We want a palletizing robot arm with a gripper that takes two filled bags at once. The customer is a rental firm that hires cells out to feed mills and cement packers for a few months at a time. Operators change, nobody babies the machine, and it gets shifted by forklift between jobs. Plan on 300 a year.

It has to carry 180 kg, tool included, at 3,195 mm from the centre of the base, and reach pallets on every side. Bags are 25 kg, dusty paper or woven plastic, 600 mm long and 110 to 170 mm thick. Most are 400 mm wide, some 330; changing over in the yard between hires is fine. They wait on two pick-up stations with centres 950 mm apart, end to end. Each station has rollers at 120 mm pitch with 40 mm gaps, and a roller under the middle of the bag. Bags must stay level and be turned to suit the pallet pattern. Allow for 2 g when lifting, and aim for 800 bags an hour with a quarter turn to the pallet. The tool face has to be ISO 9409-1-125-6-M10, because the rental firm owns other tools.

Keep the whole thing, gripper and floor fixings included, under 1.5 tonnes. It gets bolted to a concrete hall floor, 0 to 45 °C, with dust everywhere. The site gives 400 V three-phase and air at 6 bar; the control cabinet is a separate job. If power or air fails, the arm mustn't sag and the bags mustn't drop. If someone runs one of the three main axes past its range at full speed and full load, something solid has to stop it, and we should be back at work the same day. We have the usual machine builder's shop for machining, sheet metal, welding and assembly, with foundries, moulders, forges, gear cutters and heat treaters within reach.

## Design

**What the bags and the reach ask for**

1. **Load cases.** The payload weighs 180 × 9.81 = 1,766 N. At full reach it hangs 2.845 m from the shoulder and asks 5.0 kN m there. With the arm's own weight I estimate 10.2 kN m at the shoulder (A2), 4.0 at the elbow (A3) and 0.6 at the wrist (A5). One bag at 2 g pulls with 490 N.

2. **An arm on a turntable.** A gantry covering the same circle would be a frame 6.4 m square, to be erected at every hire. An arm needs one footprint. Its links are 1,350 and 1,220 mm, with A2 set 350 mm out and the flange 280 mm beyond A5. A2 leans to 85°, so the reach is 350 + 1,350 sin 85° + 1,220 + 280 = 3,195 mm.

3. **A motor keeps the flange level.** Two parallelogram rods, 1,350 and 1,220 mm long, would do it without a drive. But they and their pivots would lie open to dust and forklifts. A motor and reducer at A5 weigh 11 + 19 = 30 kg and cost A2 about 0.75 kN m at full reach, which I accept. A6 turns the bags. That makes five axes; a forearm roll would add nothing for level bags.

**Holding up a long arm**

4. **Drives.** Two servomotor sizes serve five axes, through bought cycloidal reducers with their own main bearings. Motor stall torque × ratio × 0.85, capped by the reducer, gives:
   - A1: 3.1 kN m rated, 7.75 for seconds. The turning arm has about 3,390 kg m² at full reach, so a quarter turn takes 1.57/1.83 + 1.83/2.3 = 1.7 s.
   - A2: 7.0 kN m, against 10.2 without help.
   - A3: 4.9 kN m, against 4.0.
   - A5: 1.46 kN m, against 0.6.
   - A6: 0.98 kN m for about 50 kg m² of gripper and bags.

   At 107°/s A2's motor turns at 107/6 × 252 = 4,494 rpm, just inside its 4,500. The brake of 43 N m in the other large motors would give A2 43 × 252 = 10.8 kN m, which barely holds the 10.2 and can't stop a moving arm against them. A2's motor is therefore 30 mm longer and has a brake of 70 N m, good for 17.6 kN m, about the drive's peak.

5. **A gas counterbalance for A2.** Bore 50 and rod 28 leave 1,348 mm², so 166 bar pulls with 22 kN on a crank of 225 mm. That takes 4.9 kN m and leaves the drive 5.3. A coil spring from 14 to 22 kN over 236 mm must store 7.1 kJ; at 700 MPa that is 36 kg of wire alone. Oil and two 0.5 l nitrogen accumulators do it lighter, and a gauge shows any loss.

6. **Iron below, aluminium above.** Base, column and link arm are ductile iron with walls mostly 12 to 19 mm thick. Forearm and wrist are A356-T6, because their weight hangs on A2 and A3. Aluminium won't bear full screw tension, so the A3 joint has hard washers and a diamond-coated shim: 12 screws × 65 kN × 0.7 × 0.5 × 0.08 m = 21.8 kN m, against a peak of 12.25. At a plain friction of 0.15 it would hold 6.6 and slip.

**Stops that are meant to be used up**

7. **Crush tubes.** A rubber buffer can't take several kilojoules in this space. Mild steel tubes fold instead and are replaced. I estimate 5.8, 5.3 and 1.9 kJ for A1, A2 and A3, against 5.7, 4.5 and 1.3 from the loaded arm's speed alone. A1 makes more than one turn, so a fixed block would cut its range. A dog on the column therefore pushes a slider along a rod into its tube.

**Getting under a bag between rollers**

8. **Fingers, not suction.** At 0.2 bar a bag would need 245 cm² of sealed area, and dusty woven cloth won't seal. Each bag gets two jaws of six fingers at 120 mm pitch. At 20 mm across they leave 10 mm on each side in the gaps. The inner two straddle the roller under the bag's middle.

9. **One cylinder a bag.** A cylinder on each jaw could close them unevenly. One 63 mm cylinder pulls one jaw at 1,680 N on 82 mm, or 138 N m at both ends of the stroke; bag and hold-down ask about 92. Two toggle links meeting on rollers in an upright groove drive the other jaw. For 330 mm bags the second jaw clamps 68 mm further in, the links use their second holes, and the roller guide moves 34 mm.

**Cables through turning joints**

10. A1 turns ±185°. The harness rises through its hollow with 550 mm to twist in, which is 336° a metre; its cables bear 393 or more. The air hose bears only 250, so it runs to a swivel. A6 turns ±350°, too much for a hose, so a rotary feed-through carries air and signals. Outside, the harness runs mostly in conduit or sleeve, and at the link arm inside the casting.

**Making 300 a year**

- Base, column, link arm, forearm, wrist: sand-cast with cores. The volume pays for patterns, and cores give hollow bodies. They ask for 1.5° of draft and 4 mm of stock on most machined faces.
- Gears of A1 and A6: hobbed, case-hardened, ground.
- Pins, rods, gland, tubes: turned; pins, rods and cable tubes also ground.
- Counterbalance barrel: eye, tube and head welded, then honed in line.
- Cable brackets, panel, jaw plates, jaw arms, toggle links: laser-cut, bent, drilled or milled as needed.
- Gripper bars: sawn. Beams: slotted extrusion. Fingers: bent tube.
- Bought: motors, reducers, cylinders, valves, accumulators, seals, bearings, connectors, cable holders.

**Order of assembly and service**

1. Bolt the A1 reducer, wheel and cable tube under the column, then fit the base with its drag stop.
2. Set the base on four pads with eight M24 bolts.
3. Fit the A2 and A3 reducers to the link arm, hang it, and fit the A2 motor.
4. Add forearm and wrist, each over its friction shim.
5. Pin the counterbalance in place.
6. Build both gripper modules on the rails and bolt the frame to the flange.
7. Lay the harness, close the panel, fill with oil, master the axes.

In service, the crush tubes, oil plugs and grease nipples are reached without splitting a main joint; for A1's tubes the stop rod is drawn out.

**Check against the brief**

- 180 kg at 3,195 mm: met on rated torque, with A2 at 5.3 of 7.0 kN m, A3 at 4.0 of 4.9 and A5 at 0.6 of 1.46. The gripper takes 128 kg, so two bags leave 2 kg spare.
- All sides, level, turned: met; A1 ±185°, A6 ±350°, and A5 keeps the flange level with the forearm anywhere from 55° up to 120° down.
- Bags: met for size. Modules stand 950 mm apart; the shut jaws leave about 402 or 334 mm at the bag's underside, and 86 to 186 mm of height under the hold-down's screw heads. Those heads press on the bag, so tearing is to be tested. The outermost fingers, 600 mm apart, only catch the bag's ends. Changing width needs hex keys.
- 2 g lift: met for the jaws, 138 N m against 92. For the arm at full reach it isn't shown: A2 needs up to 2 × 10.2 − 4.9 = 15.5 kN m of its peak 17.5, and its rotor's share has yet to be worked out.
- 800 bags an hour: to be tested. I expect about 8 s for two bags, or 900.
- Tool face: met, six M10 on 125 mm with centring diameters 80 H7 and 160 h8. The feed-through's head stands 44 mm out of it, so for a tool without a 44 × 36 mm opening the feed-through must first be lifted out.
- Under 1.5 t: met, estimated at 1,286 kg, which leaves 214 kg for the twelve anchors.
- Forklift: windows up to 188 mm wide and 62 mm high in the base's front; balance with the arm folded is to be tested.
- Concrete floor: three M20 anchors a pad; their hold is to be tested on site.
- 0 to 45 °C: to be tested. In the counterbalance I expect a fast stroke at 55 °C to make 260 bar, under the 320 bar bursting disc.
- Dust: to be tested. The arm's joints have seals, the rod a boot, and the resolver box a gasket. The jaws' 6005 bearings are listed without seals and must become 2RS.
- Changing operators, rough use: to be tested; grease and oil intervals have yet to be set.
- 400 V: not shown. At top speed the motors of A2 and A3 make 78 × 4.49 = 350 V themselves, before any drop in the windings. Whether they get there under load has to be worked out from the maker's winding data. The small motors' 11 N m from 7.5 A point to about 89 V at 1,000 rpm, which is nearly 400 V at the top speeds of A5 and A6. That leaves next to nothing for the load, so these two need a faster winding or lower top speeds.
- 6 bar: met, the jaws need 6 × 92 / 138 = 4.
- Power or air lost: met for the arm at rest, to be tested for the arm coming down, missed for the bags. A2's brake holds 17.6 kN m, against 10.2 with the gas gone; A3's holds 43 × 236 = 10.1 against 4.0, and A5's 13 × 156 = 2.0 against 0.6. If power fails while the loaded arm comes down at full speed, the brake has the arm's 4.5 kJ to stop and about 0.7 from the motor's own rotor. The arm runs on by 5.2 / (17.6 − 5.3) = 0.42 rad, or about 24°, and without gas by 5.2 / (17.6 − 10.2) = 0.70 rad, or about 40°. What it moves before the brake has closed comes on top, and so does the speed it gains: without gas, each 0.1 s adds about 0.19 rad and 10.2 × 0.19 = 1.9 kJ. That and the brake's heat are to be tested; without gas the heat is 17.6 × 0.70 = 12.3 kJ if the brake closes at once, and 17.6 × 7.1 / 7.4 = 16.9 kJ if it takes 0.1 s. The valves stay put and a check valve traps the jaws' air; leakage is to be tested. Trapped air won't last, so before release each jaw cylinder needs a spring-applied rod lock, and a longer rod to make room for it. The gripper has only 2 kg spare for the pair and must shed whatever they weigh beyond that.
- Hard stops: missed. A1 has only 2% in hand, before its motor's push is counted, and each hit costs a tube. While the tubes of A2 and A3 fold through 0.17 and 0.13 rad, the arm's weight adds 5.3 × 0.17 = 0.9 kJ and 4.0 × 0.13 = 0.5 kJ, so A2 brings 5.4 kJ against 5.3 even with its motor off. At peak torque the motors of A1, A2 and A3 add about 1.2, 3.0 and 1.5 kJ during the crush, which makes 6.9, 8.4 and 3.3 kJ, more than any of the tubes takes, and the spin of the rotors comes on top. Before release A1 needs longer tubes, with a longer rod and bay in the base. A2 and A3 need stiffer ones on stronger stops, because a longer fold would only let motor and weight push further. Their folding is to be tested, and the elbow's hold against the harder jolt checked. Same-day repair is to be tried too. None of the changes that I ask for before release, here or under power loss, is in the model yet: it still has jaw cylinders without rod locks, and the present crush tubes, stops, A1 rod and bay.
- 300 a year: the processes suit it. The link arm's heavy crank-pin ear may hide shrinkage, so the first casting gets sectioned there.

design.py (build123d, millimetres) builds the pieces and their assembly, and ends with product, the parts list, where each made piece names the folder of its shop programs. Its other words: bodies: what moves as one, the first standing still; joins: how the copies of a body hold; joints: a tree, each at 0 in the pose drawn; stops: copies that meet at the end of a range; loops: pins that close a linkage; couples: gears, screws, belts and cables; followers: pushed along until they touch; order: each copy with the way it comes from, and how far; show: about six seconds of the product at work; stands: false if it is held, hung or bolted down; mounted: what a wall, door or bench holds; pushed: stays until it is moved on; yearly: how many are made in a year; spec: the ratings, loads, sizes and flows of such a product; drives: what moves each axis; tools: tool points with their payload; harnesses: wires and cables with their ends, holds and runs, cut to length; tolerances: datums, sizes and fits that matter, by piece. Part 1 of 5:

FILE: design.py
"""Five-axis palletizing robot, 180 kg at 3,195 mm, with a double bag gripper."""

import math
from collections import defaultdict, namedtuple
from functools import cache

from build123d import *


# A machined round from top down to floor along its plane's z; clear: what is open already; lead: its lead-in chamfer
Bore = namedtuple("Bore", "plane d top floor clear lead", defaults=(0, 0))
# Holes into a face. kind: "drill" (through), "blind", "tap", "ream", the last two also "... through"; sink: a counterbore's diameter and depth
Holes = namedtuple("Holes", "plane spots d depth kind sink pitch", defaults=("drill", None, None))
# A ring of screws. washer: bore, outside and thickness of the hard washers that go under the heads on aluminium
Circle_of = namedtuple("Circle_of", "count pcd m length grip washer", defaults=(None,))
Reducer = namedtuple("Reducer", "name outer flange spigot sunk carrier rise bore case_screws carrier_screws ratio torque kg")
Motor = namedtuple("Motor", "name square length flange pilot pcd m screw shaft shaft_length key sleeve seal sockets torque amps kg brake", defaults=(38,))
Stage = namedtuple("Stage", "module pinion wheel width motor_face hub pilot screws tube seal")
# A cable holder. cross: its screws stand beside the cable, not under it
Holder = namedtuple("Holder", "bore outer width height pitch cross", defaults=(False,))
Angle = namedtuple("Angle", "foot_at foot_pitch holder_at holder wide")
# A mild steel tube that folds up when it is hit; base: the floor that makes it a cup
Crusher = namedtuple("Crusher", "bore outer long base")
# A cast block with a crush cup on each flank: their radius and level, its bearing, half the angle between their faces, and its top
Stop = namedtuple("Stop", "axis r level bearing spread top cup")

CUT = Mode.SUBTRACT
CENTRE = [(0, 0)]
PITCH = {2.5: 0.45, 3: 0.5, 4: 0.7, 5: 0.8, 6: 1, 8: 1.25, 10: 1.5, 12: 1.75, 16: 2, 24: 3}
CLEAR = {2.5: 2.7, 3: 3.2, 4: 4.5, 5: 5.5, 6: 6.6, 8: 9, 10: 11, 12: 13.5, 16: 17.5, 24: 26}
HEAD = {2.5: 4.5, 3: 5.5, 4: 7, 5: 8.5, 6: 10, 8: 13, 10: 16, 12: 18, 16: 24}
STOCK = 4  # on the machined faces of castings
DRAFT = math.tan(math.radians(1.5))
POINT = math.tan(math.radians(20)) / 2  # a drill's point, a mm of diameter
BACKLASH = 0.15
PLAY, PILOT_PLAY = 0.04, 0.15  # come off the spigots and shafts that slide in; the second off those of the reducers and their tubes
CORD, GROOVE = 3, (4, 2.4)  # O-ring cord; its groove's width and depth
SEAL_LEAD = {35: 1.5, 50: 1.8, 70: 2, 110: 2.7}  # DIN 3760: how far the cone at a shaft's end dips under the lip
NIPPLE_THREAD, SMALL_DOWEL = 5.5, (6, 24)  # DIN 71412 A M6 and ISO 2338
DIAMOND_HEAD, DIAMOND_LAND = 9.92, 3  # of the pin that sets a reducer carrier's angle

# ---- Axes. The robot's own frame has x along the arm and y toward the motors
PAD_TOP = 40
SHOULDER_OUT, SHOULDER_UP = 350, 675
LINK_LENGTH, FOREARM_LENGTH = 1350, 1220
WRIST_OUT, WRIST_DOWN = 280, 250
A2_HEIGHT = PAD_TOP + SHOULDER_UP
A3_HEIGHT = A2_HEIGHT + LINK_LENGTH
RANGE = {1: (-185, 185), 2: (-50, 85), 3: (-90, 65), 5: (-120, 55), 6: (-350, 350)}
# Each link's own frame has x along the link and z along its joint, toward the motors
SHOULDER = Plane((SHOULDER_OUT, 0, A2_HEIGHT), (0, 0, 1), (0, 1, 0))
ELBOW = Plane((SHOULDER_OUT, 0, A3_HEIGHT), (1, 0, 0), (0, 1, 0))
WRIST = Plane((SHOULDER_OUT + FOREARM_LENGTH, 0, A3_HEIGHT), (1, 0, 0), (0, 1, 0))

# ---- Drives. The motors reach 4,500 rpm; the reducers come with flanges and ratios to the robot maker's order
# The large one makes 78 V at 1,000 rpm. A2 and A3 at top speed and full load ask 350 V and up to 25 N m of it, for less than a second
LARGE = Motor("AC servomotor 400 V, 5.5 kW at 3,000 rpm, 35 N m at stall, with 24 V brake of 43 N m, shaft seal and resolver", 180, 300, 18, 114.3, 200, 12, 40, 32, 58, (10, 8, 5), 50, (50, 72, 8), (200, 255), 35, 27, 27)
SMALL = Motor("AC servomotor 400 V, 2.2 kW at 3,000 rpm, 11 N m at stall, with 24 V brake of 13 N m, shaft seal and resolver", 120, 240, 14, 80, 130, 8, 30, 22, 55, (6, 6, 3.5), 35, (35, 52, 7), (132, 195), 11, 7.5, 11)
A1_MOTOR = LARGE._replace(screw=35)  # its screws end above the oil
LONG = LARGE._replace(name=LARGE.name.replace("43 N m", "70 N m"), length=330, kg=31, brake=68)  # for A2, whose brake stops the loaded arm even without the counterbalance
R1 = Reducer("hollow cycloidal reducer, size 320", 455, 30, 370, 85, 310, 42, 110, Circle_of(16, 415, 12, 40, 17), Circle_of(12, 250, 16, 40, 19), 35.6, 3100, 80)
R2 = Reducer("cycloidal reducer, size 700", 410, 56, 345, 60, 290, 78, 52, Circle_of(20, 378, 16, 65, 39), Circle_of(12, 236, 16, 40, 19), 252, 7000, 102)
R3 = Reducer("cycloidal reducer, size 500", 325, 64, 270, 32, 220, 104, 52, Circle_of(20, 298, 12, 70, 51), Circle_of(12, 160, 16, 40, 19, (17, 30, 3)), 236, 4900, 57)
R5 = Reducer("cycloidal reducer, size 160", 238, 24, 195, 30, 160, 52, 37, Circle_of(16, 218, 8, 30, 14), Circle_of(8, 116, 12, 35, 17.5, (13, 24, 2.5)), 156, 1600, 19)
R6 = Reducer("hollow cycloidal reducer, size 100", 245, 30, 199, 40, 184, 38, 70, Circle_of(12, 224, 8, 30, 14), Circle_of(12, 136, 10, 25, 11), 36.75, 980, 17)
EFFICIENCY, OVERLOAD = 0.85, 2.5  # of a joint's gearing; what motor and reducer bear for seconds
STAGE1 = Stage(3, 20, 105, 22, 207, 170, 125, Circle_of(8, 148, 8, 25, 13), (110, 100, 248), (110, 130, 12))
STAGE6 = Stage(2, 30, 90, 18, 120, 112, 80, Circle_of(6, 97, 6, 20, 10), (70, 60, 142), (70, 85, 8))
PILOT_LONG, TUBE_RING_AT, TUBE_MOUTH = 18, 10, 1.5
FEED_SCREWS, FEED_FOOT, FEED_CAP, FEED_HEAD = 97, 5, 12, (44, 36, 11)  # the rotary feed-through in the hollow of A6
SHAFT_SHOULDER = 5  # from a motor's flange to what sits on its shaft
# A draw screw pulls each level joint's input gear against that shoulder with 40 kN, which holds 108 N m on the large motor and 78 on the small
SUN_HEAD, SUN_STEM, DRAW_SINK, DRAW_WASHER = 30, 24, (18, 12.5), (10.2, 16, 1.5)
SHIM = 0.15  # the diamond-coated friction shims between a carrier and an aluminium link
# Along each level joint: the face that carries the reducer's case, the other link's face, and the motor's face
A2_CASE, A2_FACE, A2_MOTOR = -150, -84, -36
A3_CASE, A3_FACE, A3_MOTOR = -150, -80, -10
A5_CASE, A5_FACE, A5_MOTOR = -30, -2, 52
A1_CASE, A1_FACE, A1_UNDER = 268, 234, 196
A6_CASE, TOOL_FLANGE_THICK, TOOL_FLANGE_D, TOOL_FLANGE_BORE = 190, 26, 240, 63
TOOL_PCD, TOOL_PILOT, TOOL_RIM, TOOL_STEP = 125, 80, 160, 8  # ISO 9409-1-125-6-M10, with its centring diameters 80 H7 and 160 h8
A1_MOTOR_BEARING = 170  # from straight ahead
MOTOR_TURN = {1: 45, 2: 255, 3: 165, 5: 285, 6: 180}  # where each motor's sockets point

# ---- Mastering. Each axis has a cartridge on one link and a notch on the other
A3_MASTERED = 45  # the angle at which those of A3 meet; the others meet as drawn
GAUGE_REACH, GAUGE_GAP = 48, 2
NOTCH_HEAD, NOTCH_SHANK, NOTCH_DEEP = (14, 6), (8, 10), 2
GAUGE_SPAN = GAUGE_REACH + GAUGE_GAP + NOTCH_HEAD[1]  # between the seats of the two
GAUGE_BLOCK, GAUGE_BLOCK_SCREWS = (40, 40, 54), [(0, -12), (0, 12)]
GAUGE_BRACKET, GAUGE_FOOT, GAUGE_ARM, A1_GAUGE_R = (60, 30, 72), 14, 12, 262

# ---- End stops. At top speed, full reach and full load the arm brings 5.7 kJ to that of A1, 4.5 to A2 and 1.3 to A3. A tube folds by two thirds
# under 122, 126 and 67 kN, takes 5.8, 5.3 and 1.9 kJ, and is then renewed; the iron bears under 270 MPa and the aluminium 90
OVERRUN = 1.5  # degrees from the end of a range to its buffer
BUFFER_D, BUFFER_HIGH, CUP_SCREW = 46, 4, (10, 16)  # the polyurethane on each tube's end takes a touch at jogging speed
FOLD_GROOVE = (10, 4, 0.8)  # starts the first fold: from the end, wide, deep
STOP_LONG, STOP_EAR = 58, 52  # along the radius; an ear's width
A2_STOP, A3_STOP = Stop(2, 246, -118, 238, 23, -146, Crusher(40, 49, 66, 4)), Stop(3, 225, -113, 185, 19.5, -88, Crusher(40, 46, 46, 4))
# A1 makes more than one turn, so the column's dog drags a slider along a rod until that meets a tube.
# The dog strikes 47 above the rod, which bends with 3.2 kN m at each side of the slider and gives way at 5.8
DRAG_AT, DRAG_ROD, DRAG_TRAVEL, DRAG_TUBE = (-267, 241), 36, 69, Crusher(37, 46, 70, 0)
DRAG_FLOOR, DRAG_TOP, DRAG_HALF, DRAG_BLOCK = 203, 271, 212, 68
SLIDER, SLIDER_NOSE = (60, 53, 48), (30, 54)
DRAG_LAND, DRAG_LEDGE = (24, 196), DRAG_AT[1] - SLIDER[1] / 2 - 0.3
DRAG_ROOM = DRAG_TRAVEL + SLIDER[0] / 2 + BUFFER_HIGH + DRAG_TUBE.long

# ---- Base. Outlines: height, half width, front corner, nose, rear corner, tail
BASE_OUTLINES = [(46, 415, 215, 340, -215, -340), (205, 382, 92, 258, -130, -275), (230, 230, 110, 238, -130, -250)]
BASE_WALL = 18
FORK_WINDOW = [(190, 124), (378, 124), (368, 186), (190, 186)]
FRONT_POCKET, POCKET_LEAN = (211, 128, 105), 4  # back, half width, floor
POCKET_FACE, POCKET_FACING = (204, 211), (-46, 88, 198)  # the milled part of its back: x and the height of its holes; from, to and floor
SUMP_SPOT, SUMP_D, SUMP_RING = (64, 60), 10, 14  # the oil of A1 drains from over its seal, down through the carrier and forward through the deck
HOUSING_HALF, HOUSING_TOP, HOUSING_FRONT, HOUSING_REAR, HOUSING_SLOPE, HOUSING_WALL = 187, 367, -298, -608, 20, 12
FOOT_BEARINGS = (45, 135, 225, 315)
FOOT_OUT, FOOT_HALF, FOOT_THICK, FOOT_BOLTS = 480, 100, 28, [(448, -62), (448, 62)]
FOOT_TOP = PAD_TOP + FOOT_THICK + 3  # as cast
PAD_THICK = 30
PAD_OUTLINE = [(400, -112), (448, -160), (545, -160), (618, -80), (618, 80), (545, 160), (448, 160), (400, 112)]
PAD_ANCHORS = [(520, -122), (572, 0), (520, 122)]  # for M20 resin anchors
PANEL_SIZE, PANEL_THICK, PANEL_WINDOW = (350, 316), 4, (296, 256)
GASKET, GASKET_STOP = 6, (6.4, 10, 4)  # closed-cell foam, and the sleeves that stop its squeeze at a third
LUG_SEAT = 4  # of an earth stud
BOX_AT, BOX_SIZE, BOX_FLOOR = (-96, 84), (150, 120, 64), 9
BOX_GASKET, BOX_GAP = 3, 2.4  # solid rubber, free and squeezed
BOX_SOCKETS = [*((-48 - 22 * k, 88) for k in range(5)), (-108, 114)]  # through the panel, one for each of the board's
BOARD_SIZE, BOARD_HOLES, SPACER = (120, 90, 1.6), (110, 80), 10
AXIS_NUMBERS = (1, 2, 3, 5, 6)
BOARD_SOCKETS = [*((37.5 - 20 * k, 34) for k in range(5)), (36, -20)]  # pin 1 of each
SOCKET_AT = {"motor": (0, -70), "data": (50, 85), "tool": (105, 20), "air": (110, -30), "earth": (-115, -30)}
EARTH_BAR, EARTH_WAYS = (112, 16, 8), (8, 10)  # between its two screws, wide, thick; its terminals and their pitch

# ---- Column. Rows of shoulder and tail: along, from and to across, cable side, motor side, fullness, parting
DRUM = [(235, A1_CASE - STOCK), (235, 400), (228, 432), (208, 458), (180, 471)]
DECK = A1_CASE + STAGE1.motor_face
NACELLE_RISE = 30
BARREL_R = 224
NACELLE = [(*row, (2.9, 9), 0) for row in [(-625, -40, 62, -60, 140), (-550, -92, 112, -74, 208), (-440, -148, 172, -78, 240), (-300, -198, 218, -80, 240), (-150, -226, 236, -80, 214), (BARREL_R, -BARREL_R, BARREL_R, -80, 166)]]
RECESS = (0, 140, -112, 114)
COLUMN_WALL = 14
TAIL = [(-90, 430, 790, -96, 176, 5, 0), (60, 400, 735, -108, 192, 5, 0), (190, 392, 716, -122, 190, 5, 0), (330, 416, 714, -118, 148, 5, 0), (425, 492, 712, -108, 100, 5, 0), (562, 552, 708, -100, 58, 5, 0)]
WELL = [(96, -270), (100, 90), (30, 160), (-225, 170), (-385, 45), (-385, -25), (-235, -102), (-140, -102), (-140, -270)]
TAIL_SCOOP = [(95, 632), (425, 620), (310, 515), (175, 490)]
TAIL_RIM, RIM_HIGH, RECESS_RIM = [(66, 650), (468, 636), (318, 499), (166, 471)], 5, 18  # beads round the scoop and round the recess
TAIL_BOSS, TAIL_BOSS_FACE, DRUM_BAND = (314, 657), 170, [(232, 269), (240, 274), (240, 292), (232, 300)]
TAIL_PIN, TAIL_FACE, TAIL_PIN_SEAT, TAIL_SIDE = (-484, 630), -207, 90, 78
TAIL_BAR, SCREW_BOSS = 76, 24  # the bar across the tail feeds the pin's boss; the boss under the deck closes a screw hole of the A1 motor
THRUST_WASHER = (40.2, 62, 3)

# ---- Link arm. Rows: along, half width, outer face, inner face
LINK_ROWS = [(-90, 186, -352, -160), (110, 179, -358, -164), (310, 161, -364, -172), (510, 143, -368, -178), (710, 130, -368, -182), (910, 123, -364, -182), (1110, 124, -355, -178), (1310, 133, -342, -170), (1510, 142, -325, -160)]
LINK_PARTING, LINK_WALL, LINK_CORNER = -205, 12, 20
LINK_PLUG_AT, LINK_PLUG_D = 900, 44
LINK_CLAMPS, LINK_PAD = [(1080, 0), (190, 50)], -336  # the conduit's clamps hang on pads inside the outer wall

# ---- Forearm. Rows: along, top, underside, cable side, motor side, fullness, parting
FOREARM_PARTING, FOREARM_WALL = -52, 12
FOREARM_ROWS = [(*row, (4.5, 7), FOREARM_PARTING) for row in [(-172, -170, 170, -76, 96), (60, -169, 160, -76, 97), (175, -163, 137, -76, 96), (350, -150, 113, -77, 90), (525, -138, 95, -78, 80), (700, -129, 86, -81, 66), (875, -125, 86, -86, 46), (1050, -125, 99, -92, 6), (1180, -127, 122, -96, -24), (1348, -128, 128, -96, -28)]]
FOREARM_ENDS = dict(start=170, end=128)
A3_GAUGE_SPOT, A5_GAUGE_SPOT = (243, A3_STOP.bearing - 90 - A3_MASTERED), (150, 35)
CABLE_ENTRY, CABLE_EXIT = (255, -105), (400, -45)
GROMMET, EDGE_GUARD = (21, 48, 24), 2.5  # rubber lines both: the grommet's bore, seat and wall, and the guard's thickness
CLIP_SPOTS = [(505, -45, -82), (1080, -28, -98)]

# ---- Wrist
HUB_R, HUB_SIDE, HUB_RECESS = 113, 86, 186
POT_R, POT_TOP = 128, 90
NECK_DROP, NECK_WALL, NECK_RELIEF = 30, 13, 140  # out to the relief's radius the neck is faced to clear the forearm
NECK_ROWS = [(4, -106, 108, -14, 78, 7, 0), (75, -94, 114, -18, 81, 7, 0), (135, -54, 116, -28, 83, 7, 0), (190, -28, 108, -66, 88, 7, 0), (262, -36, 72, -84, 94, 7, 0)]
MOTOR_BOSS = [(66, 128, 128, 120, 20), (102, 126, 124, 119, 30), (138, 106, 104, 117, 40), (174, 44, 36, 106, 15)]  # down, long, wide, across, corner

# ---- Counterbalance. A2's travel draws the rod 236 mm and drives 0.32 l of oil into 1 l of nitrogen. At 20 C it is filled to
# 105 bar and 14 kN upright, with 0.1 l of oil in reserve, and has 166 bar and 22 kN at full reach; 260 bar in a fast stroke at 55 C
BALANCER_PLANE, BALANCER_CRANK, BALANCER_BAR = -255, 225, 260
BALANCER_BORE, BALANCER_TUBE, BALANCER_ROD, BALANCER_PIN, BALANCER_BUSH = 50, 76, 28, 40, 46
PISTON_GROOVE, ROD_GROOVE = (40, 8), (36, 6.3)  # ISO 5597: root and width
EYE_R, EYE_NECK, EYE_WIDE = 52, 60, 89
HEAD_AT, HEAD_LONG, HEAD_HALF, HEAD_WIDE, ACCUMULATOR_TILT = 364, 70, 92, 90, 28
ROD_EYE_R, ROD_EYE_NECK, ROD_EYE_HALF, ROD_EYE_WIDE = 46, 70, 22, 38
EYE_BEARING, EYE_BUSH_LONG = 68, 40  # the rod's eye has a roller bearing SL04 5008 PP, rated for 79 kN; the tail's, which hardly swings, two bushes
ROD_M, ROD_THREAD, PISTON_AT, PISTON_LONG = (20, 1.5), 24, 78, 44  # the piston stays clear of the gland while A2's crush cup folds
# Piston and eye are tightened on the rod's shoulders with 250 N m, which is 62 kN against a pull of 35, and a set screw locks each
ROD_FLATS, ROD_RELIEF = (24, 3, 14), (4, 1)  # across, and from and to behind the eye; a thread relief's width and radius
BURST_BAR, BURST_AT, PASSAGE_AT = 320, 50, 38  # a bursting disc guards accumulators and tube against overfilling
TUBE_SPIGOT, BONDED_SEAL = (56, 5), (18.7, 26, 1.5)  # the spigots centre the tube and back the roots of its welds
EAR_FACE = -350
BALANCER_RISE = math.atan2(A2_HEIGHT - TAIL_PIN[1], SHOULDER_OUT - TAIL_PIN[0])
BALANCER_LENGTH = math.hypot(A2_HEIGHT - TAIL_PIN[1], SHOULDER_OUT - TAIL_PIN[0]) - BALANCER_CRANK
CRANK_PIN = (-BALANCER_CRANK * math.sin(BALANCER_RISE), -BALANCER_CRANK * math.cos(BALANCER_RISE))

# ---- Cable holders
WIDE = Holder(39, 64, 26, 43, 46)
BUNDLE = Holder(24, 48, 26, 43, 46)
SLIM = Holder(19.5, 34, 20, 24, 36)
TINY = Holder(14, 24, 14, 18, 30)
AIR_CLIP = Holder(8, 16, 12, 12, 28, True)
CLAMP = WIDE._replace(pitch=50, cross=True)
SHEET, SHEET_BEND, HOLDER_FOOT = 6, 10, 6

# ---- Gripper. A module's frame lies midway between its jaw shafts
MODULE_OFFSET, MODULE_DROP = 475, 197
ADAPTER = (280, 20)
ADAPTER_PILOT = TOOL_PILOT - 0.1  # its spigot has the play that the dowel beside it needs
BAR, BAR_AT, BAR_SCREWS = (40, 670, 30), 120, 110
RAIL_WIDE, RAIL_AT, DECK_THICK, DECK_WIDE, SLAT_AT = 60, 295, 20, 140, 180
RAIL_WINDOW = (220, 32)  # lightens the rail over each module
BEAM_WIDE, BEAM_HIGH, BEAM_AT, BEAM_FROM, BEAM_TO = 45, 90, 142.5, -340, 355  # 45 x 90 profile, slot 10
SLOT_LIP, DECK_SCREWS = 5, 55
MODULE_WIDE = 2 * BEAM_AT + BEAM_WIDE
BEAM_TOP = MODULE_DROP - ADAPTER[1] - BAR[2] - DECK_THICK
BEAM_UNDER = BEAM_TOP - BEAM_HIGH
BEAM_MID = BEAM_TOP - BEAM_HIGH / 2
JAW_AT, JAW_TILT, JAW_SWING = 265, 30, 45
CARRIER, LEVER_AT = (45, 150, 42), 55
BLOCK_FROM, BLOCK_THICK, BLOCK_WIDE, BLOCK_SCREWS = 180, 30, 80, 30
JOURNAL, BEARING_OUTER, BEARING_WIDE, SHAFT_D = 25, 47, 12, 30  # 6005
ARM_FROM, ARM_THICK, ARM_HUB = 212, 20, 33
ARM_FACE = ARM_FROM + ARM_THICK
BEARING_FROM = BLOCK_FROM + BLOCK_THICK - BEARING_WIDE
KEY, ARM_KEY, CRANK_KEY, GRUB_LONG = (8, 7, 4), 20, 25, 12  # DIN 6885 A 8 x 7
# Two toggle links meet on a pin whose two rollers run in an upright groove, so both jaws swing alike.
# The links' second holes are for bags of 330 mm in place of 400: the following jaw is then clamped 68 further in, and the guide 34
TOGGLE_LONG, TOGGLE_SHORT, TOGGLE_WIDE, TOGGLE_THICK, TOGGLE_CRANK, TOGGLE_ANGLE = 300, 270, 46, 8, 32, 245
PIVOT_D, PIVOT_WASHER, LINK_ROOM = 18, (10.5, 25, 4), TOGGLE_THICK + 0.3
ROLLER, ROLLER_GAP = (15, 35, 19), 14  # NATR 15
TOGGLE_BUSH = 19  # each link turns on the hardened pin in a greased bronze bush, at 18 MPa
GUIDE, GUIDE_FROM, GUIDE_WALL, GUIDE_SCREWS = (100, 106, 70), 48, 14, 82
GUIDE_PINNED, GUIDE_SHIFT = BEAM_HIGH / 2 - 7, 34  # two dowels take the links' side force, 7 kN with a jaw blocked; the beam has holes for both bag sizes
CRANK_LENGTH, CRANK_THICK, CRANK_ANGLE = BEAM_MID / math.cos(math.radians(JAW_SWING / 2)), 16, 90 + JAW_SWING / 2 - JAW_TILT
JAW_STROKE = 2 * CRANK_LENGTH * math.sin(math.radians(JAW_SWING / 2))
# At 6 bar the cylinder holds the jaws shut with 138 N m; a bag of 25 kg at 2 g and the hold-down at 1.5 bar ask 92
RAM_D, RAM_BORE, RAM_LONG, RAM_PCD, RAM_PILOT = 86, 63, 116, 68, 46
YOKE, BRACKET_THICK = (231, 70, 24), 30
PLATE, PLATE_OUT, PLATE_FROM, PLATE_SCREWS = (650, 130, 8), 36, 80, (110, 165)
FINGERS, FINGER_PITCH, FINGER_D, FINGER_KNEE, FINGER_TIP, FINGER_BEND, FINGER_R, FINGER_SCREWS = 6, 120, 20, 292, 135, 75, 40, (100, 198)
FINGER_BED = 2  # the depth of the round groove that keeps a finger from rolling
FINGER_WALL, FINGER_CAP = 3, 5
PRESS_BODY, PRESS_STROKE, PRESS_RODS, PRESS_OUT = (120, 54, 150), 100, 43, 58
PRESS_PLATE, PRESS_SHEET, PRESS_LIP, PRESS_LIP_ANGLE = (450, 220), 4, 30, 20
END_PLATE_THICK, VALVE = 8, (130, 84, 50)


# ======== Features that many pieces share ========

def polar(r, angle, about=(0, 0)):
    return about[0] + r * math.cos(math.radians(angle)), about[1] + r * math.sin(math.radians(angle))


def ring(count, pcd, start=None):
    """Spots on a bolt circle; the first lies half a step from x unless start is given."""
    return [polar(pcd / 2, (180 / count if start is None else start) + 360 * k / count) for k in range(count)]


def corners(long, wide, about=(0, 0)):
    return [(about[0] + i * long / 2, about[1] + j * wide / 2) for i, j in ((-1, -1), (1, -1), (1, 1), (-1, 1))]


def pair(apart):
    return [(-apart / 2, 0), (apart / 2, 0)]


def up(z, at=(0, 0), turn=0, on=Plane.XY):
    """The face at height z that looks along z."""
    return Plane(on.location * Pos(*at, z) * Rot(0, 0, turn))


def down(z, at=(0, 0), turn=0, on=Plane.XY):
    """The face at height z that looks against z."""
    return Plane(on.location * Pos(*at, z) * Rot(0, 0, turn) * Rot(180, 0, 0))


def outline(points, r=0, plane=Plane.XY):
    with BuildSketch(plane) as sketch:
        Polygon(*points, align=None)
        if r:
            fillet(sketch.vertices(), r)
    return sketch.sketch


def egg(a, ra, b, rb, plane=Plane.XY):
    """Two circles and their tangents."""
    way = math.degrees(math.atan2(b[1] - a[1], b[0] - a[0]))
    spread = math.degrees(math.acos((ra - rb) / math.dist(a, b)))
    with BuildSketch(plane) as sketch:
        with BuildLine():
            first = ThreePointArc(*(polar(ra, way + t, a) for t in (spread, 180, -spread)))
            second = ThreePointArc(*(polar(rb, way + t, b) for t in (-spread, 0, spread)))
            Line(first @ 1, second @ 0)
            Line(second @ 1, first @ 0)
        make_face()
    return sketch.sketch


def slab(points, z0, z1, r=0, on=Plane.XY, mode=Mode.ADD):
    extrude(outline(points, r, on.offset(z0)), z1 - z0, dir=on.z_dir, mode=mode)


def discs(d, z0, z1, spots=CENTRE, on=Plane.XY, mode=Mode.ADD):
    with BuildSketch(on.offset(z0)) as sketch:
        with Locations(*spots):
            Circle(d / 2)
    extrude(sketch.sketch, z1 - z0, dir=on.z_dir, mode=mode)


def hexagon(flats, z0, z1, on=Plane.XY, mode=Mode.ADD):
    slab(ring(6, flats / math.cos(math.pi / 6), 0), z0, z1, on=on, mode=mode)


def revolved(profile, spots, on):
    """A profile of (radius, height), revolved about each spot."""
    solid = Solid.revolve(Face(Wire.make_polygon([(r, 0, z) for r, z in profile])), 360, Axis.Z)
    return [on.location * Pos(*spot) * solid for spot in spots]


def turned(profile, spots=CENTRE, on=Plane.XY, mode=Mode.ADD):
    add(revolved(profile, spots, on), mode=mode)


def bush(bore, outer, z0, z1, edge=0.0, mode=Mode.ADD):
    a, b = bore / 2, outer / 2
    turned([(a, z0 + edge), (a + edge, z0), (b - edge, z0), (b, z0 + edge), (b, z1 - edge), (b - edge, z1), (a + edge, z1), (a, z1 - edge)] if edge else [(a, z0), (b, z0), (b, z1), (a, z1)], mode=mode)


def boss(d, root, tip, spots=CENTRE, on=Plane.XY, mode=Mode.ADD):
    """A cast round, d across at its tip, with draft."""
    turned([(0, root), (d / 2 + DRAFT * abs(tip - root), root), (d / 2, tip), (0, tip)], spots, on, mode)


def lug(a, ra, b, rb, levels, parting, on=Plane.XY, mode=Mode.ADD):
    """A cast ear, with draft from the parting."""
    loft([egg(a, ra - DRAFT * abs(z - parting), b, rb - DRAFT * abs(z - parting), on.offset(z)) for z in levels], ruled=True, mode=mode)


def pitch_of(holes):
    return holes.pitch or PITCH[holes.d]


def pilot_drill(holes):
    """Diameter and full depth of the drill that goes before a tap or a reamer."""
    if holes.kind.startswith("tap"):
        return round(holes.d - pitch_of(holes), 1), holes.depth + 3 * pitch_of(holes)
    return holes.d - 0.3, holes.depth + 0.6


def machine(features):
    """Cuts bores, faces and holes."""
    cutters = []
    for f in features:
        r = f.d / 2
        if isinstance(f, Bore):
            mouth = [(r, f.top - f.lead), (r + f.lead, f.top)] if f.lead else [(r, f.top)]
            cutters += revolved([(0, f.floor), (r, f.floor), *mouth, (0, f.top)], CENTRE, f.plane)
            continue
        profile = [(0, 0), (f.sink[0] / 2, 0), (f.sink[0] / 2, -f.sink[1]), (r, -f.sink[1])] if f.sink else [(0, 0), (r, 0)]
        if f.kind == "tap":
            d, depth = pilot_drill(f)
            profile += [(r, -f.depth), (d / 2, -f.depth), (d / 2, -depth), (0, -depth - POINT * d)]
        else:
            profile += [(r, -f.depth), (0, -f.depth - POINT * f.d * (f.kind == "ream"))]
        cutters += revolved(profile, f.spots, f.plane)
    add(cutters, mode=CUT)


def facing(plane, d, clear=0, over=STOCK + 1):
    return Bore(plane, d, over, 0, clear)


def sunk(plane, spots, m, thick, grip=None, washer=None):
    """Counterbored holes for socket screws."""
    _, seat, under = washer or (0, HEAD[m], 0)
    return Holes(plane, spots, CLEAR[m], thick, sink=(seat + 2, m + 1 if grip is None else thick - grip + under))


def tapped(plane, screws):
    return Holes(plane, ring(screws.count, screws.pcd), screws.m, screws.length - screws.grip + 2 * PITCH[screws.m], "tap")


def keyway_depth(bore, key):
    return bore / 2 + key[1] - key[2] + 0.3


def keyed_bore(bore, key, z0, z1):
    machine([Bore(Plane.XY, bore, z1, z0, lead=0.5)])
    slab(corners(keyway_depth(bore, key), key[0], (keyway_depth(bore, key) / 2, 0)), z0, z1, mode=CUT)


def teeth(module, count, z0, z1):
    """Cuts involute teeth of 20 degrees into a blank; a tooth lies on x."""
    pitch = module * count / 2
    base, root, tip = pitch * math.cos(math.radians(20)), pitch - 1.25 * module, pitch + module + 0.2
    involute = lambda r: math.degrees(math.tan(a := math.acos(min(base / r, 1))) - a)
    half = lambda r: 90 / count + math.degrees(BACKLASH / 2 / pitch) - involute(pitch) + involute(r)
    radii = [max(base, root) + (tip - max(base, root)) * k / 4 for k in range(5)]
    with BuildSketch() as gap:
        with BuildLine():
            for side in (1, -1):
                Spline(*(polar(r, side * half(r)) for r in radii))
                if root < base:
                    Line(polar(root, side * half(root)), polar(base, side * half(base)))
            for r in (root, tip):
                ThreePointArc(polar(r, -half(r)), (r, 0), polar(r, half(r)))
        make_face()
    with BuildSketch(up(z0)) as gaps:
        with PolarLocations(0, count, 180 / count):
            add(gap.sketch)
    extrude(gaps.sketch, z1 - z0, dir=(0, 0, 1), mode=CUT)


def folded(points, wide, thick=SHEET, inner=SHEET_BEND):
    """Bent sheet: its middle line in x and z, its width along y, and the inner radius of its bends."""
    with BuildSketch(Plane.XZ) as sketch:
        with BuildLine():
            FilletPolyline(*points, radius=inner + thick / 2)
        trace(line_width=thick)
    extrude(sketch.sketch, wide / 2, both=True)


# ======== Sculpted bodies ========

def section(x, y0, y1, z0, z1, n, mid, slope):
    """The outline across x: y0 to y1 wide at the parting mid, z0 to z1 high."""
    y, half, edges = (y0 + y1) / 2, (y1 - y0) / 2, []
    for high, power in zip((z1 - mid, z0 - mid), n):
        lean, full = min(slope * abs(high), 0.6 * half), 4 * 0.5 ** (1 / power) - 2.75
        quarter = [(half, 0), (half - lean * full, full), (half - lean, 1), ((half - lean) * full, 1), (0, 1)]
        edges += [Edge.make_bezier(*((x, y + side * u, mid + high * v) for u, v in quarter)) for side in (1, -1)]
    return Wire(edges)


def barrel(row, depth):
    """Rows that close an end as a barrel about z."""
    x, y0, y1, z0, z1, n, mid = row
    y, out = (y0 + y1) / 2, []
    for f in (0.12, 0.2, 0.3, 0.4, 0.5, 0.6, 0.7, 0.8, 0.87, 0.93, 0.97, 0.99, 1):
        above, below = ((1 - (1 - f * f) ** (power / 2)) ** (1 / power) for power in (n if isinstance(n, tuple) else (n, n)))
        out.append((x + depth * (1 - math.sqrt(1 - f * f)), y + (y0 - y) * f, y + (y1 - y) * f, mid + (z0 - mid) * below, mid + (z1 - mid) * above, n, mid))
    return out


def even(rows):
    """Rows at even steps, on curves through the given ones."""
    flat = [(*r[:5], *(r[5] if isinstance(r[5], tuple) else (r[5], r[5])), r[6]) for r in rows]
    steps = [math.hypot(b[0] - a[0], max(abs(v - u) for u, v in zip(a[1:5], b[1:5]))) for a, b in zip(flat, flat[1:])]
    rates = [[(v - u) / h for u, v in zip(a, b)] for a, b, h in zip(flat, flat[1:], steps)]
    slopes = [rates[0], *([2 * p * q / (p + q) if p * q > 0 else 0 for p, q in zip(a, b)] for a, b in zip(rates, rates[1:])), rates[-1]]
    out, count = [], min(max(round(sum(steps) / 25), 12), 44)
    for i in range(count):
        s, k = i * sum(steps) / (count - 1), 0
        while k < len(steps) - 1 and s > steps[k]:
            s, k = s - steps[k], k + 1
        t, h = s / steps[k], steps[k]
        r = [(1 + 2 * t) * (1 - t) ** 2 * a + t * (1 - t) ** 2 * h * p + t * t * (3 - 2 * t) * b + t * t * (t - 1) * h * q for a, b, p, q in zip(flat[k], flat[k + 1], slopes[k], slopes[k + 1])]
        out.append((*r[:5], (r[5], r[6]), r[7]))
    return out


def body(rows, wall=0.0, start=None, end=None, on=Plane.XY):
    """A smooth solid along x through rows; with wall, the room inside it. start and end close it as barrels of that radius."""
    rows = [(r[0], r[1] + wall, r[2] - wall, r[3] + wall, r[4] - wall, *r[5:]) for r in rows]
    if start:
        rows = barrel((rows[0][0] + wall, *rows[0][1:]), start - wall) + rows[1:]
    if end:
        rows = rows[:-1] + barrel((rows[-1][0] - wall, *rows[-1][1:]), wall - end)[::-1]
    rows = even(rows)
    near = [(rows[max(k - 1, 0)], rows[min(k + 1, len(rows) - 1)]) for k in range(len(rows))]
    steep = [min(math.hypot(1, max(abs(b[1] - a[1]), abs(b[2] - a[2])) / (b[0] - a[0])), 4) for a, b in near]
    return Solid.make_loft([on * section(*r, DRAFT * s) for r, s in zip(rows, steep)])


# ======== The faces of a joint ========

def dowel_spot(reducer):
    return [(reducer.carrier_screws.pcd / 2, 0)]


def case_seat(plane, reducer, face, over=STOCK + 1, blind=True):
    """Face, pilot bore, room and tapped ring for a reducer's case."""
    rough = reducer.spigot - 2 * STOCK - 6
    return [facing(plane, face, rough, over), Bore(plane, reducer.spigot - 4, 0, -reducer.sunk - 3, rough), *[Bore(plane, rough + 4, 8 - reducer.sunk, -reducer.sunk - 3)] * blind,
            Bore(plane, reducer.spigot, 0, -PILOT_LONG - 2, reducer.spigot - 4, 1), tapped(plane, reducer.case_screws)]


def shim_of(reducer):
    return SHIM if reducer.carrier_screws.washer else 0


def carrier_seat(plane, reducer, depth, face, clear, over=STOCK + 1):
    """Face, pilot and dowel hole for a reducer's carrier."""
    floor = -depth - shim_of(reducer)
    return [facing(plane, face, clear, over), Bore(plane, reducer.carrier, 0, floor, clear, 1), Holes(plane.offset(floor), dowel_spot(reducer), 10, 11, "ream")]


def carrier_holes(plane, reducer, wall):
    screws = reducer.carrier_screws
    return sunk(plane, ring(screws.count, screws.pcd), screws.m, wall, screws.grip, screws.washer)


def motor_seat(plane, motor, clear=0):
    return [Bore(plane, motor.pilot, 0, -6, clear, 1), Holes(plane, ring(4, motor.pcd), motor.m, motor.screw - motor.flange + 3, "tap")]


def seal_seat(plane, seal, wall, clear=0):
    return [Bore(plane, seal[1], 0, -seal[2], clear, 1), Bore(plane, seal[0] + 8, -seal[2], -wall, clear)]


def holder_holes(plane, holder, kind="tap", depth=13):
    return Holes(plane, pair(holder.pitch), 6, depth, kind)


def plug_hole(plane, depth):
    return Holes(plane, CENTRE, 16, depth, "tap through", pitch=1.5)


def buffer_seats(stop, on=Plane.XY):
    """The two flanks of a stop block."""
    lean = math.copysign(DRAFT, stop.top - stop.level)
    return [Plane(up(stop.level, turn=stop.bearing + side * stop.spread, on=on).location * Plane((stop.r, -side * (stop.cup.long + BUFFER_HIGH), 0), (1, 0, 0), (0, side, lean)).location) for side in (1, -1)]


def buffer_holes(seats):
    return [Holes(seat.offset(1), CENTRE, *CUP_SCREW, "tap") for seat in seats]


def stop_block(stop, root, on=Plane.XY):
    """As cast, with stock on its top."""
    tip, outlines = stop.top + math.copysign(3, stop.top - root), []
    for z, grow in ((root, DRAFT * abs(root - stop.level)), (tip, -DRAFT * abs(tip - stop.level))):
        flanks = [(stop.bearing + side * stop.spread, side, end) for side in (1, -1) for end in (side, -side)]
        outlines.append(outline([polar(side * (grow - stop.cup.long - BUFFER_HIGH), a + 90, polar(stop.r + end * (STOP_LONG / 2 + grow), a)) for a, side, end in flanks], 4, on.offset(z)))
    loft(outlines, ruled=True)


def ear_planes(stop, on=Plane.XY):
    """The middles of the two ears on the other link that meet the buffers."""
    return [up(0, (stop.r, side * STOP_EAR / 2), on=up(0, turn=stop.bearing + side * (stop.spread + OVERRUN) - end, on=on)) for side, end in zip((1, -1), RANGE[stop.axis])]


def stop_ear(stop, root, plane):
    tip = stop.level + math.copysign(STOP_EAR / 2, stop.level - root)
    loft([outline(corners(STOP_LONG + grow, STOP_EAR + grow), 8, plane.offset(z)) for z, grow in ((root, 2 * DRAFT * abs(root - stop.level)), (tip, -2 * DRAFT * abs(tip - stop.level)))], ruled=True)


def spot_of(plane, x=0):
    return tuple(plane.from_local_coords((x, 0)))[:2]


def earth_hole(plane):
    return Holes(plane, CENTRE, 6, 8, "tap")


def grease_way(plane, through, kind="drill"):
    """A nipple's thread, and the passage behind it."""
    return [Holes(plane, CENTRE, 6, NIPPLE_THREAD + 0.5, "tap"), Holes(plane, CENTRE, 3, through, kind)]


def gauge_hole(plane, through):
    """The cartridge's thread, and the way for its stem."""
    seat = Holes(plane, CENTRE, 8, 12, "tap")
    return [Holes(plane, CENTRE, pilot_drill(seat)[0], through), seat]


def notch_hole(plane):
    return Holes(plane, CENTRE, NOTCH_SHANK[0], NOTCH_SHANK[1] + 1, "ream")


def fixture_holes(plane, spots, depth, d=9):
    """For the screws that hold a casting on the machine's table"""
    return Holes(plane, spots, d, depth)


def centre_distance(stage):
    return stage.module * (stage.pinion + stage.wheel) / 2


# ======== Base ========

SLOPE = math.radians(HOUSING_SLOPE)
PANEL_MID = (BASE_OUTLINES[0][0] + HOUSING_TOP) / 2
PANEL = Plane((HOUSING_REAR + (PANEL_MID - PAD_TOP) * math.tan(SLOPE), 0, PANEL_MID), (0, -1, 0), (-math.cos(SLOPE), 0, math.sin(SLOPE)))
PANEL_SCREWS = [(i * 162, j * 140) for i in (-1, 1) for j in (-1, 0)] + [(0, -144), (0, 144), (162, 140)]
FEET = [up(0, turn=a) for a in FOOT_BEARINGS]
BASE_HOLDER = down(170, (-250, 0))
BASE_EARTH = up(0, (0, 28), on=BASE_HOLDER)
BASE_CLIP = down(A1_UNDER, (-70, 0), 90)
BASE_SEAT = carrier_seat(up(A1_FACE), R1, R1.rise - A1_CASE + A1_FACE, 404, 90)
BASE_SPOT_FACES = [facing(up(PAD_TOP + FOOT_THICK, spot, on=foot), 48) for foot in FEET for spot in FOOT_BOLTS]
BASE_BOLT_HOLES = [Holes(down(PAD_TOP, on=foot), FOOT_BOLTS, CLEAR[24], FOOT_THICK + STOCK) for foot in FEET]
BASE_SOLES = [facing(down(PAD_TOP, (425, 0), on=foot), 230) for foot in FEET]
BASE_UNDER = [carrier_holes(down(A1_UNDER), R1, A1_CASE - R1.rise - A1_UNDER), facing(BASE_HOLDER, 84), holder_holes(BASE_HOLDER, BUNDLE), holder_holes(BASE_CLIP, AIR_CLIP), earth_hole(BASE_EARTH)]
BASE_REAR = [Holes(PANEL, PANEL_SCREWS, 6, 14, "tap")]
DRAG_LINE = Plane((DRAG_AT[0], 0, DRAG_AT[1]), (0, 0, 1), (0, 1, 0))
DRAG_SEATS = [Holes(end(side * (DRAG_HALF + 2), on=DRAG_LINE), CENTRE, DRAG_ROD, DRAG_HALF + 3 - DRAG_ROOM, "ream through") for end, side in ((up, 1), (down, -1))]
DRAG_GRUBS = Holes(up(DRAG_TOP, (DRAG_AT[0], 0), 90), pair(DRAG_HALF + DRAG_ROOM), 6, DRAG_TOP - DRAG_AT[1] - DRAG_ROD / 2 + 1, "tap through")
POCKET_WALL = Plane((POCKET_FACE[0], 0, POCKET_FACE[1]), (0, 1, 0), (1, 0, 0))
POCKET_CUT = outline(corners(36, POCKET_FACING[1] - POCKET_FACING[0], (POCKET_FACE[0] + 18, (POCKET_FACING[0] + POCKET_FACING[1]) / 2)), 12, up(POCKET_FACING[2]))
GAUGE_SCREWS, GAUGE_DOWELS = pair(44), pair(20)
SUMP_PLUG = up(0, (SUMP_SPOT[1], 0), on=POCKET_WALL)
BASE_SUMP = [Holes(SUMP_PLUG, CENTRE, 16, 12, "tap", pitch=1.5), Holes(SUMP_PLUG, CENTRE, 12, POCKET_FACE[0] - SUMP_SPOT[0] + 6, "blind"),
             Holes(up(A1_CASE - R1.rise), [SUMP_SPOT], SUMP_D, A1_CASE - R1.rise - POCKET_FACE[1], "blind")]
BASE_FRONT = [Holes(POCKET_WALL, GAUGE_SCREWS, 6, 13, "tap"), Holes(POCKET_WALL, GAUGE_DOWELS, SMALL_DOWEL[0], SMALL_DOWEL[1] - GAUGE_FOOT + 1, "ream")]


def base_outline(z, half, front, nose, rear, tail, inset=0):
    with BuildSketch(up(z)) as sketch:
        with BuildLine():
            bow = ThreePointArc((front - inset, inset - half), (nose - 1.2 * inset, 0), (front - inset, half - inset))
            stern = ThreePointArc((rear + inset, half - inset), (tail + 1.2 * inset, 0), (rear + inset, inset - half))
            Line(bow @ 1, stern @ 0)
            Line(stern @ 1, bow @ 0)
        make_face()
        fillet(sketch.vertices(), 20)
    return sketch.sketch


def housing_outline(z, inset=0, rear_inset=0):
    lean, rear = DRAFT * (z - PAD_TOP) + inset, HOUSING_REAR + (z - PAD_TOP) * math.tan(SLOPE) + rear_inset
    half = HOUSING_HALF + 3 - lean
    return outline([(rear, -half), (HOUSING_FRONT + 8 - lean, -half), (HOUSING_FRONT + 8 - lean, half), (rear, half)], 8, up(z))


@cache
def base_skin():
    skirt = BASE_OUTLINES[0][0]
    with BuildPart() as skin:
        loft([base_outline(*row) for row in BASE_OUTLINES], ruled=True)
        boss(396, A1_UNDER, A1_FACE + STOCK)
        back, half, floor = FRONT_POCKET
        loft([outline(corners(200 + grow, 2 * half + grow, (back + 100, 0)), 12, up(z)) for z, grow in ((floor, 0), (A1_FACE, 2 * POCKET_LEAN))], mode=CUT)
        loft([outline(corners(DRAG_BLOCK + 2 * DRAFT * (DRAG_TOP - z), 2 * (DRAG_HALF + DRAFT * (DRAG_TOP - z)), (DRAG_AT[0], 0)), 8, up(z)) for z in (skirt, DRAG_TOP)])
        loft([outline(corners(120 + 2 * DRAFT * (z - DRAG_FLOOR), 2 * (DRAG_ROOM + DRAFT * (z - DRAG_AT[1] + DRAG_TUBE.outer / 2)), (DRAG_AT[0] - 24, 0)), 3, up(z)) for z in (DRAG_FLOOR, DRAG_TOP + 1)], mode=CUT)
        loft([outline(corners(*(size + 2 * DRAFT * (DRAG_LEDGE - z) for size in DRAG_LAND), (DRAG_AT[0], 0)), 6, up(z)) for z in (DRAG_FLOOR - 1, DRAG_LEDGE + STOCK)])
        loft([housing_outline(skirt), housing_outline(HOUSING_TOP)])
        for foot in FEET:
            levels = (PAD_TOP - STOCK, skirt, FOOT_TOP)
            loft([outline(corners(110 - 2 * DRAFT * abs(z - skirt), 2 * FOOT_HALF - 2 * DRAFT * abs(z - skirt), (FOOT_OUT - 55, 0)), 26, foot.offset(z)) for z in levels], ruled=True)
    return skin.part


@cache
def base_core():
    """The rooms under the deck, the fork-lift windows and the connector housing."""
    (skirt, *low), (eave, *high) = BASE_OUTLINES[:2]
    with BuildPart() as core:
        loft([base_outline(skirt - 1, *low, BASE_WALL), base_outline(eave - 12, *high, BASE_WALL - 2)])
        slab(corners(800, 2 * HOUSING_HALF - 4), 0, HOUSING_TOP, mode=CUT)
        for foot in FEET:
            slab(corners(120, 2 * FOOT_HALF + 8, (FOOT_OUT - 54, 0)), 0, PAD_TOP + FOOT_THICK, 28, foot, CUT)
        for side in (1, -1):
            slab([(side * y, z) for y, z in FORK_WINDOW], 0, 330, 12, Plane.YZ)
        loft([outline(corners(size, size - 36, (8, 0)), 24, up(z)) for z, size in ((skirt - 1, 372), (A1_UNDER, 364))])
        loft([outline(corners(long, 310, (210 + long / 2, 0)), 14, up(z)) for z, long in ((skirt - 1, 88), (FRONT_POCKET[2] - BASE_WALL, 68))])
        loft([outline(corners(170, wide, (-240, 0)), 14, up(z)) for z, wide in ((skirt - 1, 326), (A1_UNDER - 8, 316))])
        loft([housing_outline(z, HOUSING_WALL, 24) for z in (skirt - 1, HOUSING_TOP - HOUSING_WALL)])
        slab(corners(*PANEL_WINDOW), -40, 30, 16, PANEL)
        boss(76, -30, STOCK, on=BASE_HOLDER, mode=CUT)
        boss(STAGE1.tube[1], A1_UNDER - 5, A1_FACE + 30)
    return core.part


def make_base():
    with BuildPart() as part:
        add(base_skin())
        add(base_core(), mode=CUT)
        slab(corners(DRAG_LAND[0] + 2, DRAG_LAND[1] + 2, (DRAG_AT[0], 0)), DRAG_LEDGE, DRAG_LEDGE + STOCK + 1, mode=CUT)
        extrude(POCKET_CUT, A1_FACE - POCKET_FACING[2], dir=(0, 0, 1), mode=CUT)
        machine(BASE_SOLES + BASE_BOLT_HOLES + BASE_SPOT_FACES + BASE_SEAT + BASE_UNDER + BASE_REAR + BASE_FRONT + BASE_SUMP + DRAG_SEATS + [DRAG_GRUBS])
    return part.part


STOP_ROD_D = DRAG_ROD - 0.1
STOP_ROD_END = [(STOP_ROD_D / 2 - 1, -DRAG_HALF), (STOP_ROD_D / 2, 1 - DRAG_HALF)]
SLIDER_BORE = [Holes(Plane((SLIDER[0] / 2, 0, SLIDER[2] / 2), (0, 1, 0), (1, 0, 0)), CENTRE, DRAG_ROD, SLIDER[0], "ream through")]

def make_stop_rod():
    with BuildPart() as part:
        solid_of(STOP_ROD_END + [(r, -z) for r, z in STOP_ROD_END[::-1]])
    return part.part


def make_stop_slider():
    """Runs greased on the rod; the milled land under it keeps its nose upright."""
    (long, high, thick), (nose, top) = SLIDER, SLIDER_NOSE
    half = [(long / 2, -high / 2), (long / 2, high / 2 - 2), (nose / 2, high / 2 - 2), (nose / 2, top)]
    with BuildPart() as part:
        slab(half + [(-x, y) for x, y in half[::-1]], 0, thick, 7)
        machine(SLIDER_BORE)
    return part.part


def fold_groove(tube):
    at, wide, deep = FOLD_GROOVE
    return tube.outer / 2 - deep, tube.long - at - wide, tube.long - at


def crusher(tube):
    root, *sides = fold_groove(tube)
    with BuildPart() as part:
        bush(CLEAR[CUP_SCREW[0]], tube.outer, 0, tube.long)
        discs(tube.bore, tube.base, tube.long, mode=CUT)
        bush(2 * root, tube.outer + 2, *sides, mode=CUT)
    return part.part


def make_a1_crush_tube():
    return crusher(DRAG_TUBE)


def make_a2_crush_cup():
    return crusher(A2_STOP.cup)


def make_a3_crush_cup():
    return crusher(A3_STOP.cup)


# ======== Rotating column ========

NACELLE_PLANE = up(0, turn=90 - NACELLE_RISE, on=SHOULDER)
TAIL_PLANE = Plane((0, 0, 0), (-1, 0, 0), (0, 1, 0))
DRUM_PROFILE = [(0, DRUM[0][1]), *DRUM, (165, DECK + STOCK), (0, DECK + STOCK)]
TAIL_SPOT = (-TAIL_PIN[0], TAIL_PIN[1])
A1_MOTOR_SPOT = polar(centre_distance(STAGE1), A1_MOTOR_BEARING)
A1_MOTOR_FACE = up(DECK, A1_MOTOR_SPOT, MOTOR_TURN[1])
A2_MOTOR_FACE = up(A2_MOTOR, turn=MOTOR_TURN[2], on=SHOULDER)
A2_BUFFERS, A2_NOTCH = buffer_seats(A2_STOP, SHOULDER), down(A2_STOP.top, polar(A2_STOP.r, A2_STOP.bearing), on=SHOULDER)
TAIL_PIN_FACE = down(TAIL_FACE, TAIL_SPOT, on=TAIL_PLANE)
RISER_FOOT = up(DECK, (0, 92))
OUTRIGGER_FACE = up(442, (-70, -232))
TAIL_SCREW_FACE = up(TAIL_FACE + TAIL_PIN_SEAT + 39, TAIL_SPOT, on=TAIL_PLANE)
A1_FILLER = up(DECK, (45, -105))
A1_DRAIN = Plane((*polar(DRUM[0][0], -45), 332), z_dir=(*polar(1, -45), 0))
A1_NOTCH = down(A1_CASE + 8, (A1_GAUGE_R, 0))
COLUMN_UNDER = [Holes(A1_NOTCH.offset(STOCK), CENTRE, 26, STOCK, "blind"), *case_seat(down(A1_CASE), R1, 476, blind=False), notch_hole(A1_NOTCH)]
COLUMN_TOP = [facing(A1_MOTOR_FACE, 232, 80), *motor_seat(A1_MOTOR_FACE, A1_MOTOR, 80), facing(up(DECK), 150, 100), *seal_seat(up(DECK), STAGE1.seal, 21, 100),
              facing(RISER_FOOT, 84), Holes(RISER_FOOT, pair(36), 6, 12, "tap"),
              facing(OUTRIGGER_FACE, 84, over=30), Holes(OUTRIGGER_FACE, pair(36), 6, 14, "tap")]
COLUMN_FILLER = [facing(A1_FILLER, 30), plug_hole(A1_FILLER, 21)]
COLUMN_SIDE = [plug_hole(A1_DRAIN, 20), *buffer_holes(A2_BUFFERS)]
COLUMN_DRAINS = Holes(up(DECK), [(-305, -45), (-300, 80), (-338, 10), (-255, -60), (-255, 95)], 9, 90)
COLUMN_RING = carrier_holes(up(A2_MOTOR + STOCK + 1, on=SHOULDER), R2, A2_MOTOR + STOCK + 1 - A2_CASE - R2.rise)
TAIL_SCREW_HOLE = Holes(TAIL_PIN_FACE.offset(-TAIL_PIN_SEAT), CENTRE, CLEAR[16], 46)
COLUMN_BACK = [*carrier_seat(down(A2_FACE, on=SHOULDER), R2, A2_CASE + R2.rise - A2_FACE, 0, 0)[1:], facing(A2_NOTCH, 96), notch_hole(A2_NOTCH),
               facing(TAIL_PIN_FACE, 110), Bore(TAIL_PIN_FACE, BALANCER_PIN, 0, -TAIL_PIN_SEAT, 0, 1), TAIL_SCREW_HOLE]
COLUMN_FRONT = [facing(A2_MOTOR_FACE, 240), *motor_seat(A2_MOTOR_FACE, LARGE), *seal_seat(A2_MOTOR_FACE.offset(-6), LARGE.seal, 31),
                COLUMN_RING, Holes(TAIL_SCREW_FACE.offset(160), CENTRE, 28, 160, "blind")]


def nacelle_section(z, a, ra, b, rb, inset=0):
    return egg((a, 0), ra - inset, (b, 0), rb - inset, NACELLE_PLANE.offset(z))


def bead(foot, top, lifted):
    """A raised field on a sculpted skin: between two outlines, and inside the lifted skin."""
    with BuildPart() as field:
        loft([foot, top])
        add(lifted, mode=Mode.INTERSECT)
    return field.part


@cache
def column_skin():
    tail_rim = bead(offset(outline(TAIL_RIM, 34, TAIL_PLANE.offset(60)), 140 * DRAFT), outline(TAIL_RIM, 34, TAIL_PLANE.offset(200)), body(TAIL, end=78, on=TAIL_PLANE.offset(RIM_HIGH)))
    recess_rim = bead(nacelle_section(110, *RECESS, -RECESS_RIM - 11), nacelle_section(250, *RECESS, -RECESS_RIM - 7), body(NACELLE, end=BARREL_R, on=NACELLE_PLANE.offset(RIM_HIGH)))
    with BuildPart() as scoop:
        slab(TAIL_SCOOP, 60, 220, 22, TAIL_PLANE)
        add(body(TAIL, end=78, on=TAIL_PLANE.offset(-7)), mode=CUT)
    with BuildPart() as skin:
        add(body(TAIL, end=78, on=TAIL_PLANE))
        add(tail_rim)
        add(scoop.part, mode=CUT)
        add(body(NACELLE, end=BARREL_R, on=NACELLE_PLANE))
        add(recess_rim)
        turned(DRUM_PROFILE)
        boss(424, -20, A2_FACE, on=SHOULDER)
        boss(R2.carrier - 2 * STOCK - 2, A2_FACE - 10, A2_CASE + R2.rise - STOCK, on=SHOULDER, mode=CUT)
        stop_block(A2_STOP, -66, SHOULDER)
        boss(100, 0, TAIL_FACE - STOCK, [TAIL_SPOT], TAIL_PLANE)
        boss(52, 0, TAIL_SIDE, [TAIL_SPOT], TAIL_PLANE)
        boss(50, 110, TAIL_BOSS_FACE, [TAIL_BOSS], TAIL_PLANE)
        lug((418, 505), 22, (424, 478), 14, (-16, 0, 16), 0, TAIL_PLANE)
        revolve(outline(DRUM_BAND, plane=Plane.XZ), Axis.Z, 45)
        lug((-225, 308), 34, (-264, 295), 22, (-22, 0, 22), 0, TAIL_PLANE)
        lug((150, 392), 26, (190, 396), 25, (0, 196), 0, TAIL_PLANE)
        loft([outline(corners(70 - lean, 40 - lean, (70, 426)), 8, TAIL_PLANE.offset(z)) for z, lean in ((-170, -4), (-256, 1))])
    return skin.part


@cache
def column_core():
    """Gear chamber, cable well, the recess of the A2 motor and the rooms between the walls."""
    wall = COLUMN_WALL
    with BuildPart() as tail:
        add(body(TAIL[1:], wall + 5, end=78, on=TAIL_PLANE))
        slab(corners(120, 200, (TAIL_SPOT[0] + 24, TAIL_SPOT[1])), -200, -84, on=TAIL_PLANE, mode=CUT)
        discs(TAIL_BAR, -200, 200, [TAIL_SPOT], TAIL_PLANE, CUT)
    with BuildPart() as core:
        add(body([(*row[:3], row[3] + 10, *row[4:]) for row in NACELLE[1:]], wall + 2, end=BARREL_R, on=NACELLE_PLANE))
        extrude(nacelle_section(-70, *RECESS, -wall - 6), 330, mode=CUT)
        slab([(x + wall, y + wall) for x, y in WELL], DECK - 50, 900, 30, mode=CUT)
        add(tail.part)
        turned(DRUM_PROFILE, mode=CUT)
        discs(LARGE.pilot + 24, 380, DECK + 9, [A1_MOTOR_SPOT], mode=CUT)
        for turn in (45, 135):
            slab(corners(LARGE.pcd + 32, 32), 380 - DECK, 9, 14, up(0, turn=turn, on=A1_MOTOR_FACE), CUT)
        loft([nacelle_section(A2_MOTOR + STOCK, *RECESS, 2), nacelle_section(250, *RECESS, -7)])
        slab(WELL, DECK + STOCK - 1, 860, 30)
        slab(corners(120, 130, (60, 690)), 60, 200, 40, Plane.YZ)
        seat = R1.spigot / 2 - STOCK
        turned([(0, A1_CASE - 40), (seat, A1_CASE - 40), (seat, 312), (217, 322), (217, 398), (196, 438), (168, DECK - 20), (52, DECK - 20), (52, DECK + 10), (0, DECK + 10)])
        discs(84, 394, DECK + 10, [A1_MOTOR_SPOT])
        boss(SCREW_BOSS, DECK - 10, DECK - 32, [polar(LARGE.pcd / 2, MOTOR_TURN[1] - 45, A1_MOTOR_SPOT)], mode=CUT)
        boss(24, TAIL_FACE + TAIL_PIN_SEAT - 2, TAIL_FACE - 40, [TAIL_SPOT], TAIL_PLANE)
    return core.part


def make_column():
    with BuildPart() as part:
        add(column_skin())
        add(column_core(), mode=CUT)
        machine([*COLUMN_UNDER, *COLUMN_TOP, *COLUMN_FILLER, *COLUMN_BACK, *COLUMN_FRONT, *COLUMN_SIDE, COLUMN_DRAINS])
    return part.part


# ======== Link arm ========

LINK_TOP = (LINK_LENGTH, 0)
HUB_BACK = -231
A3_HUB_FLOOR = A3_CASE - R3.sunk + 1  # behind the A3 reducer, as cast
FOOT_HOLDER = down(HUB_BACK, (-14, -10), 32)
LINK_EARTH = up(0, (20, 22), on=FOOT_HOLDER)
TOP_HOLDER = down(-290, LINK_TOP, 20)
RAMP_FOOT = Holes(TOP_HOLDER, [(-24, 0), (0, 0)], 6, 12, "tap")
EAR = down(EAR_FACE, CRANK_PIN)
A2_GAUGE = down(A2_STOP.top - GAUGE_SPAN, polar(A2_STOP.r, A2_STOP.bearing), A2_STOP.bearing)
LINK_FILLERS = [down(HUB_BACK, (-60, 90)), down(HUB_BACK, (-150, 20))]
A3_FILLERS = [down(-200, polar(r, 15, LINK_TOP)) for r in (72, -72)]
LINK_PLUG_FACE = up(-182, (LINK_PLUG_AT, 0))
A3_BUFFERS, A3_NOTCH = buffer_seats(A3_STOP, up(0, LINK_TOP)), up(A3_STOP.top, polar(A3_GAUGE_SPOT[0], A3_STOP.bearing, LINK_TOP))
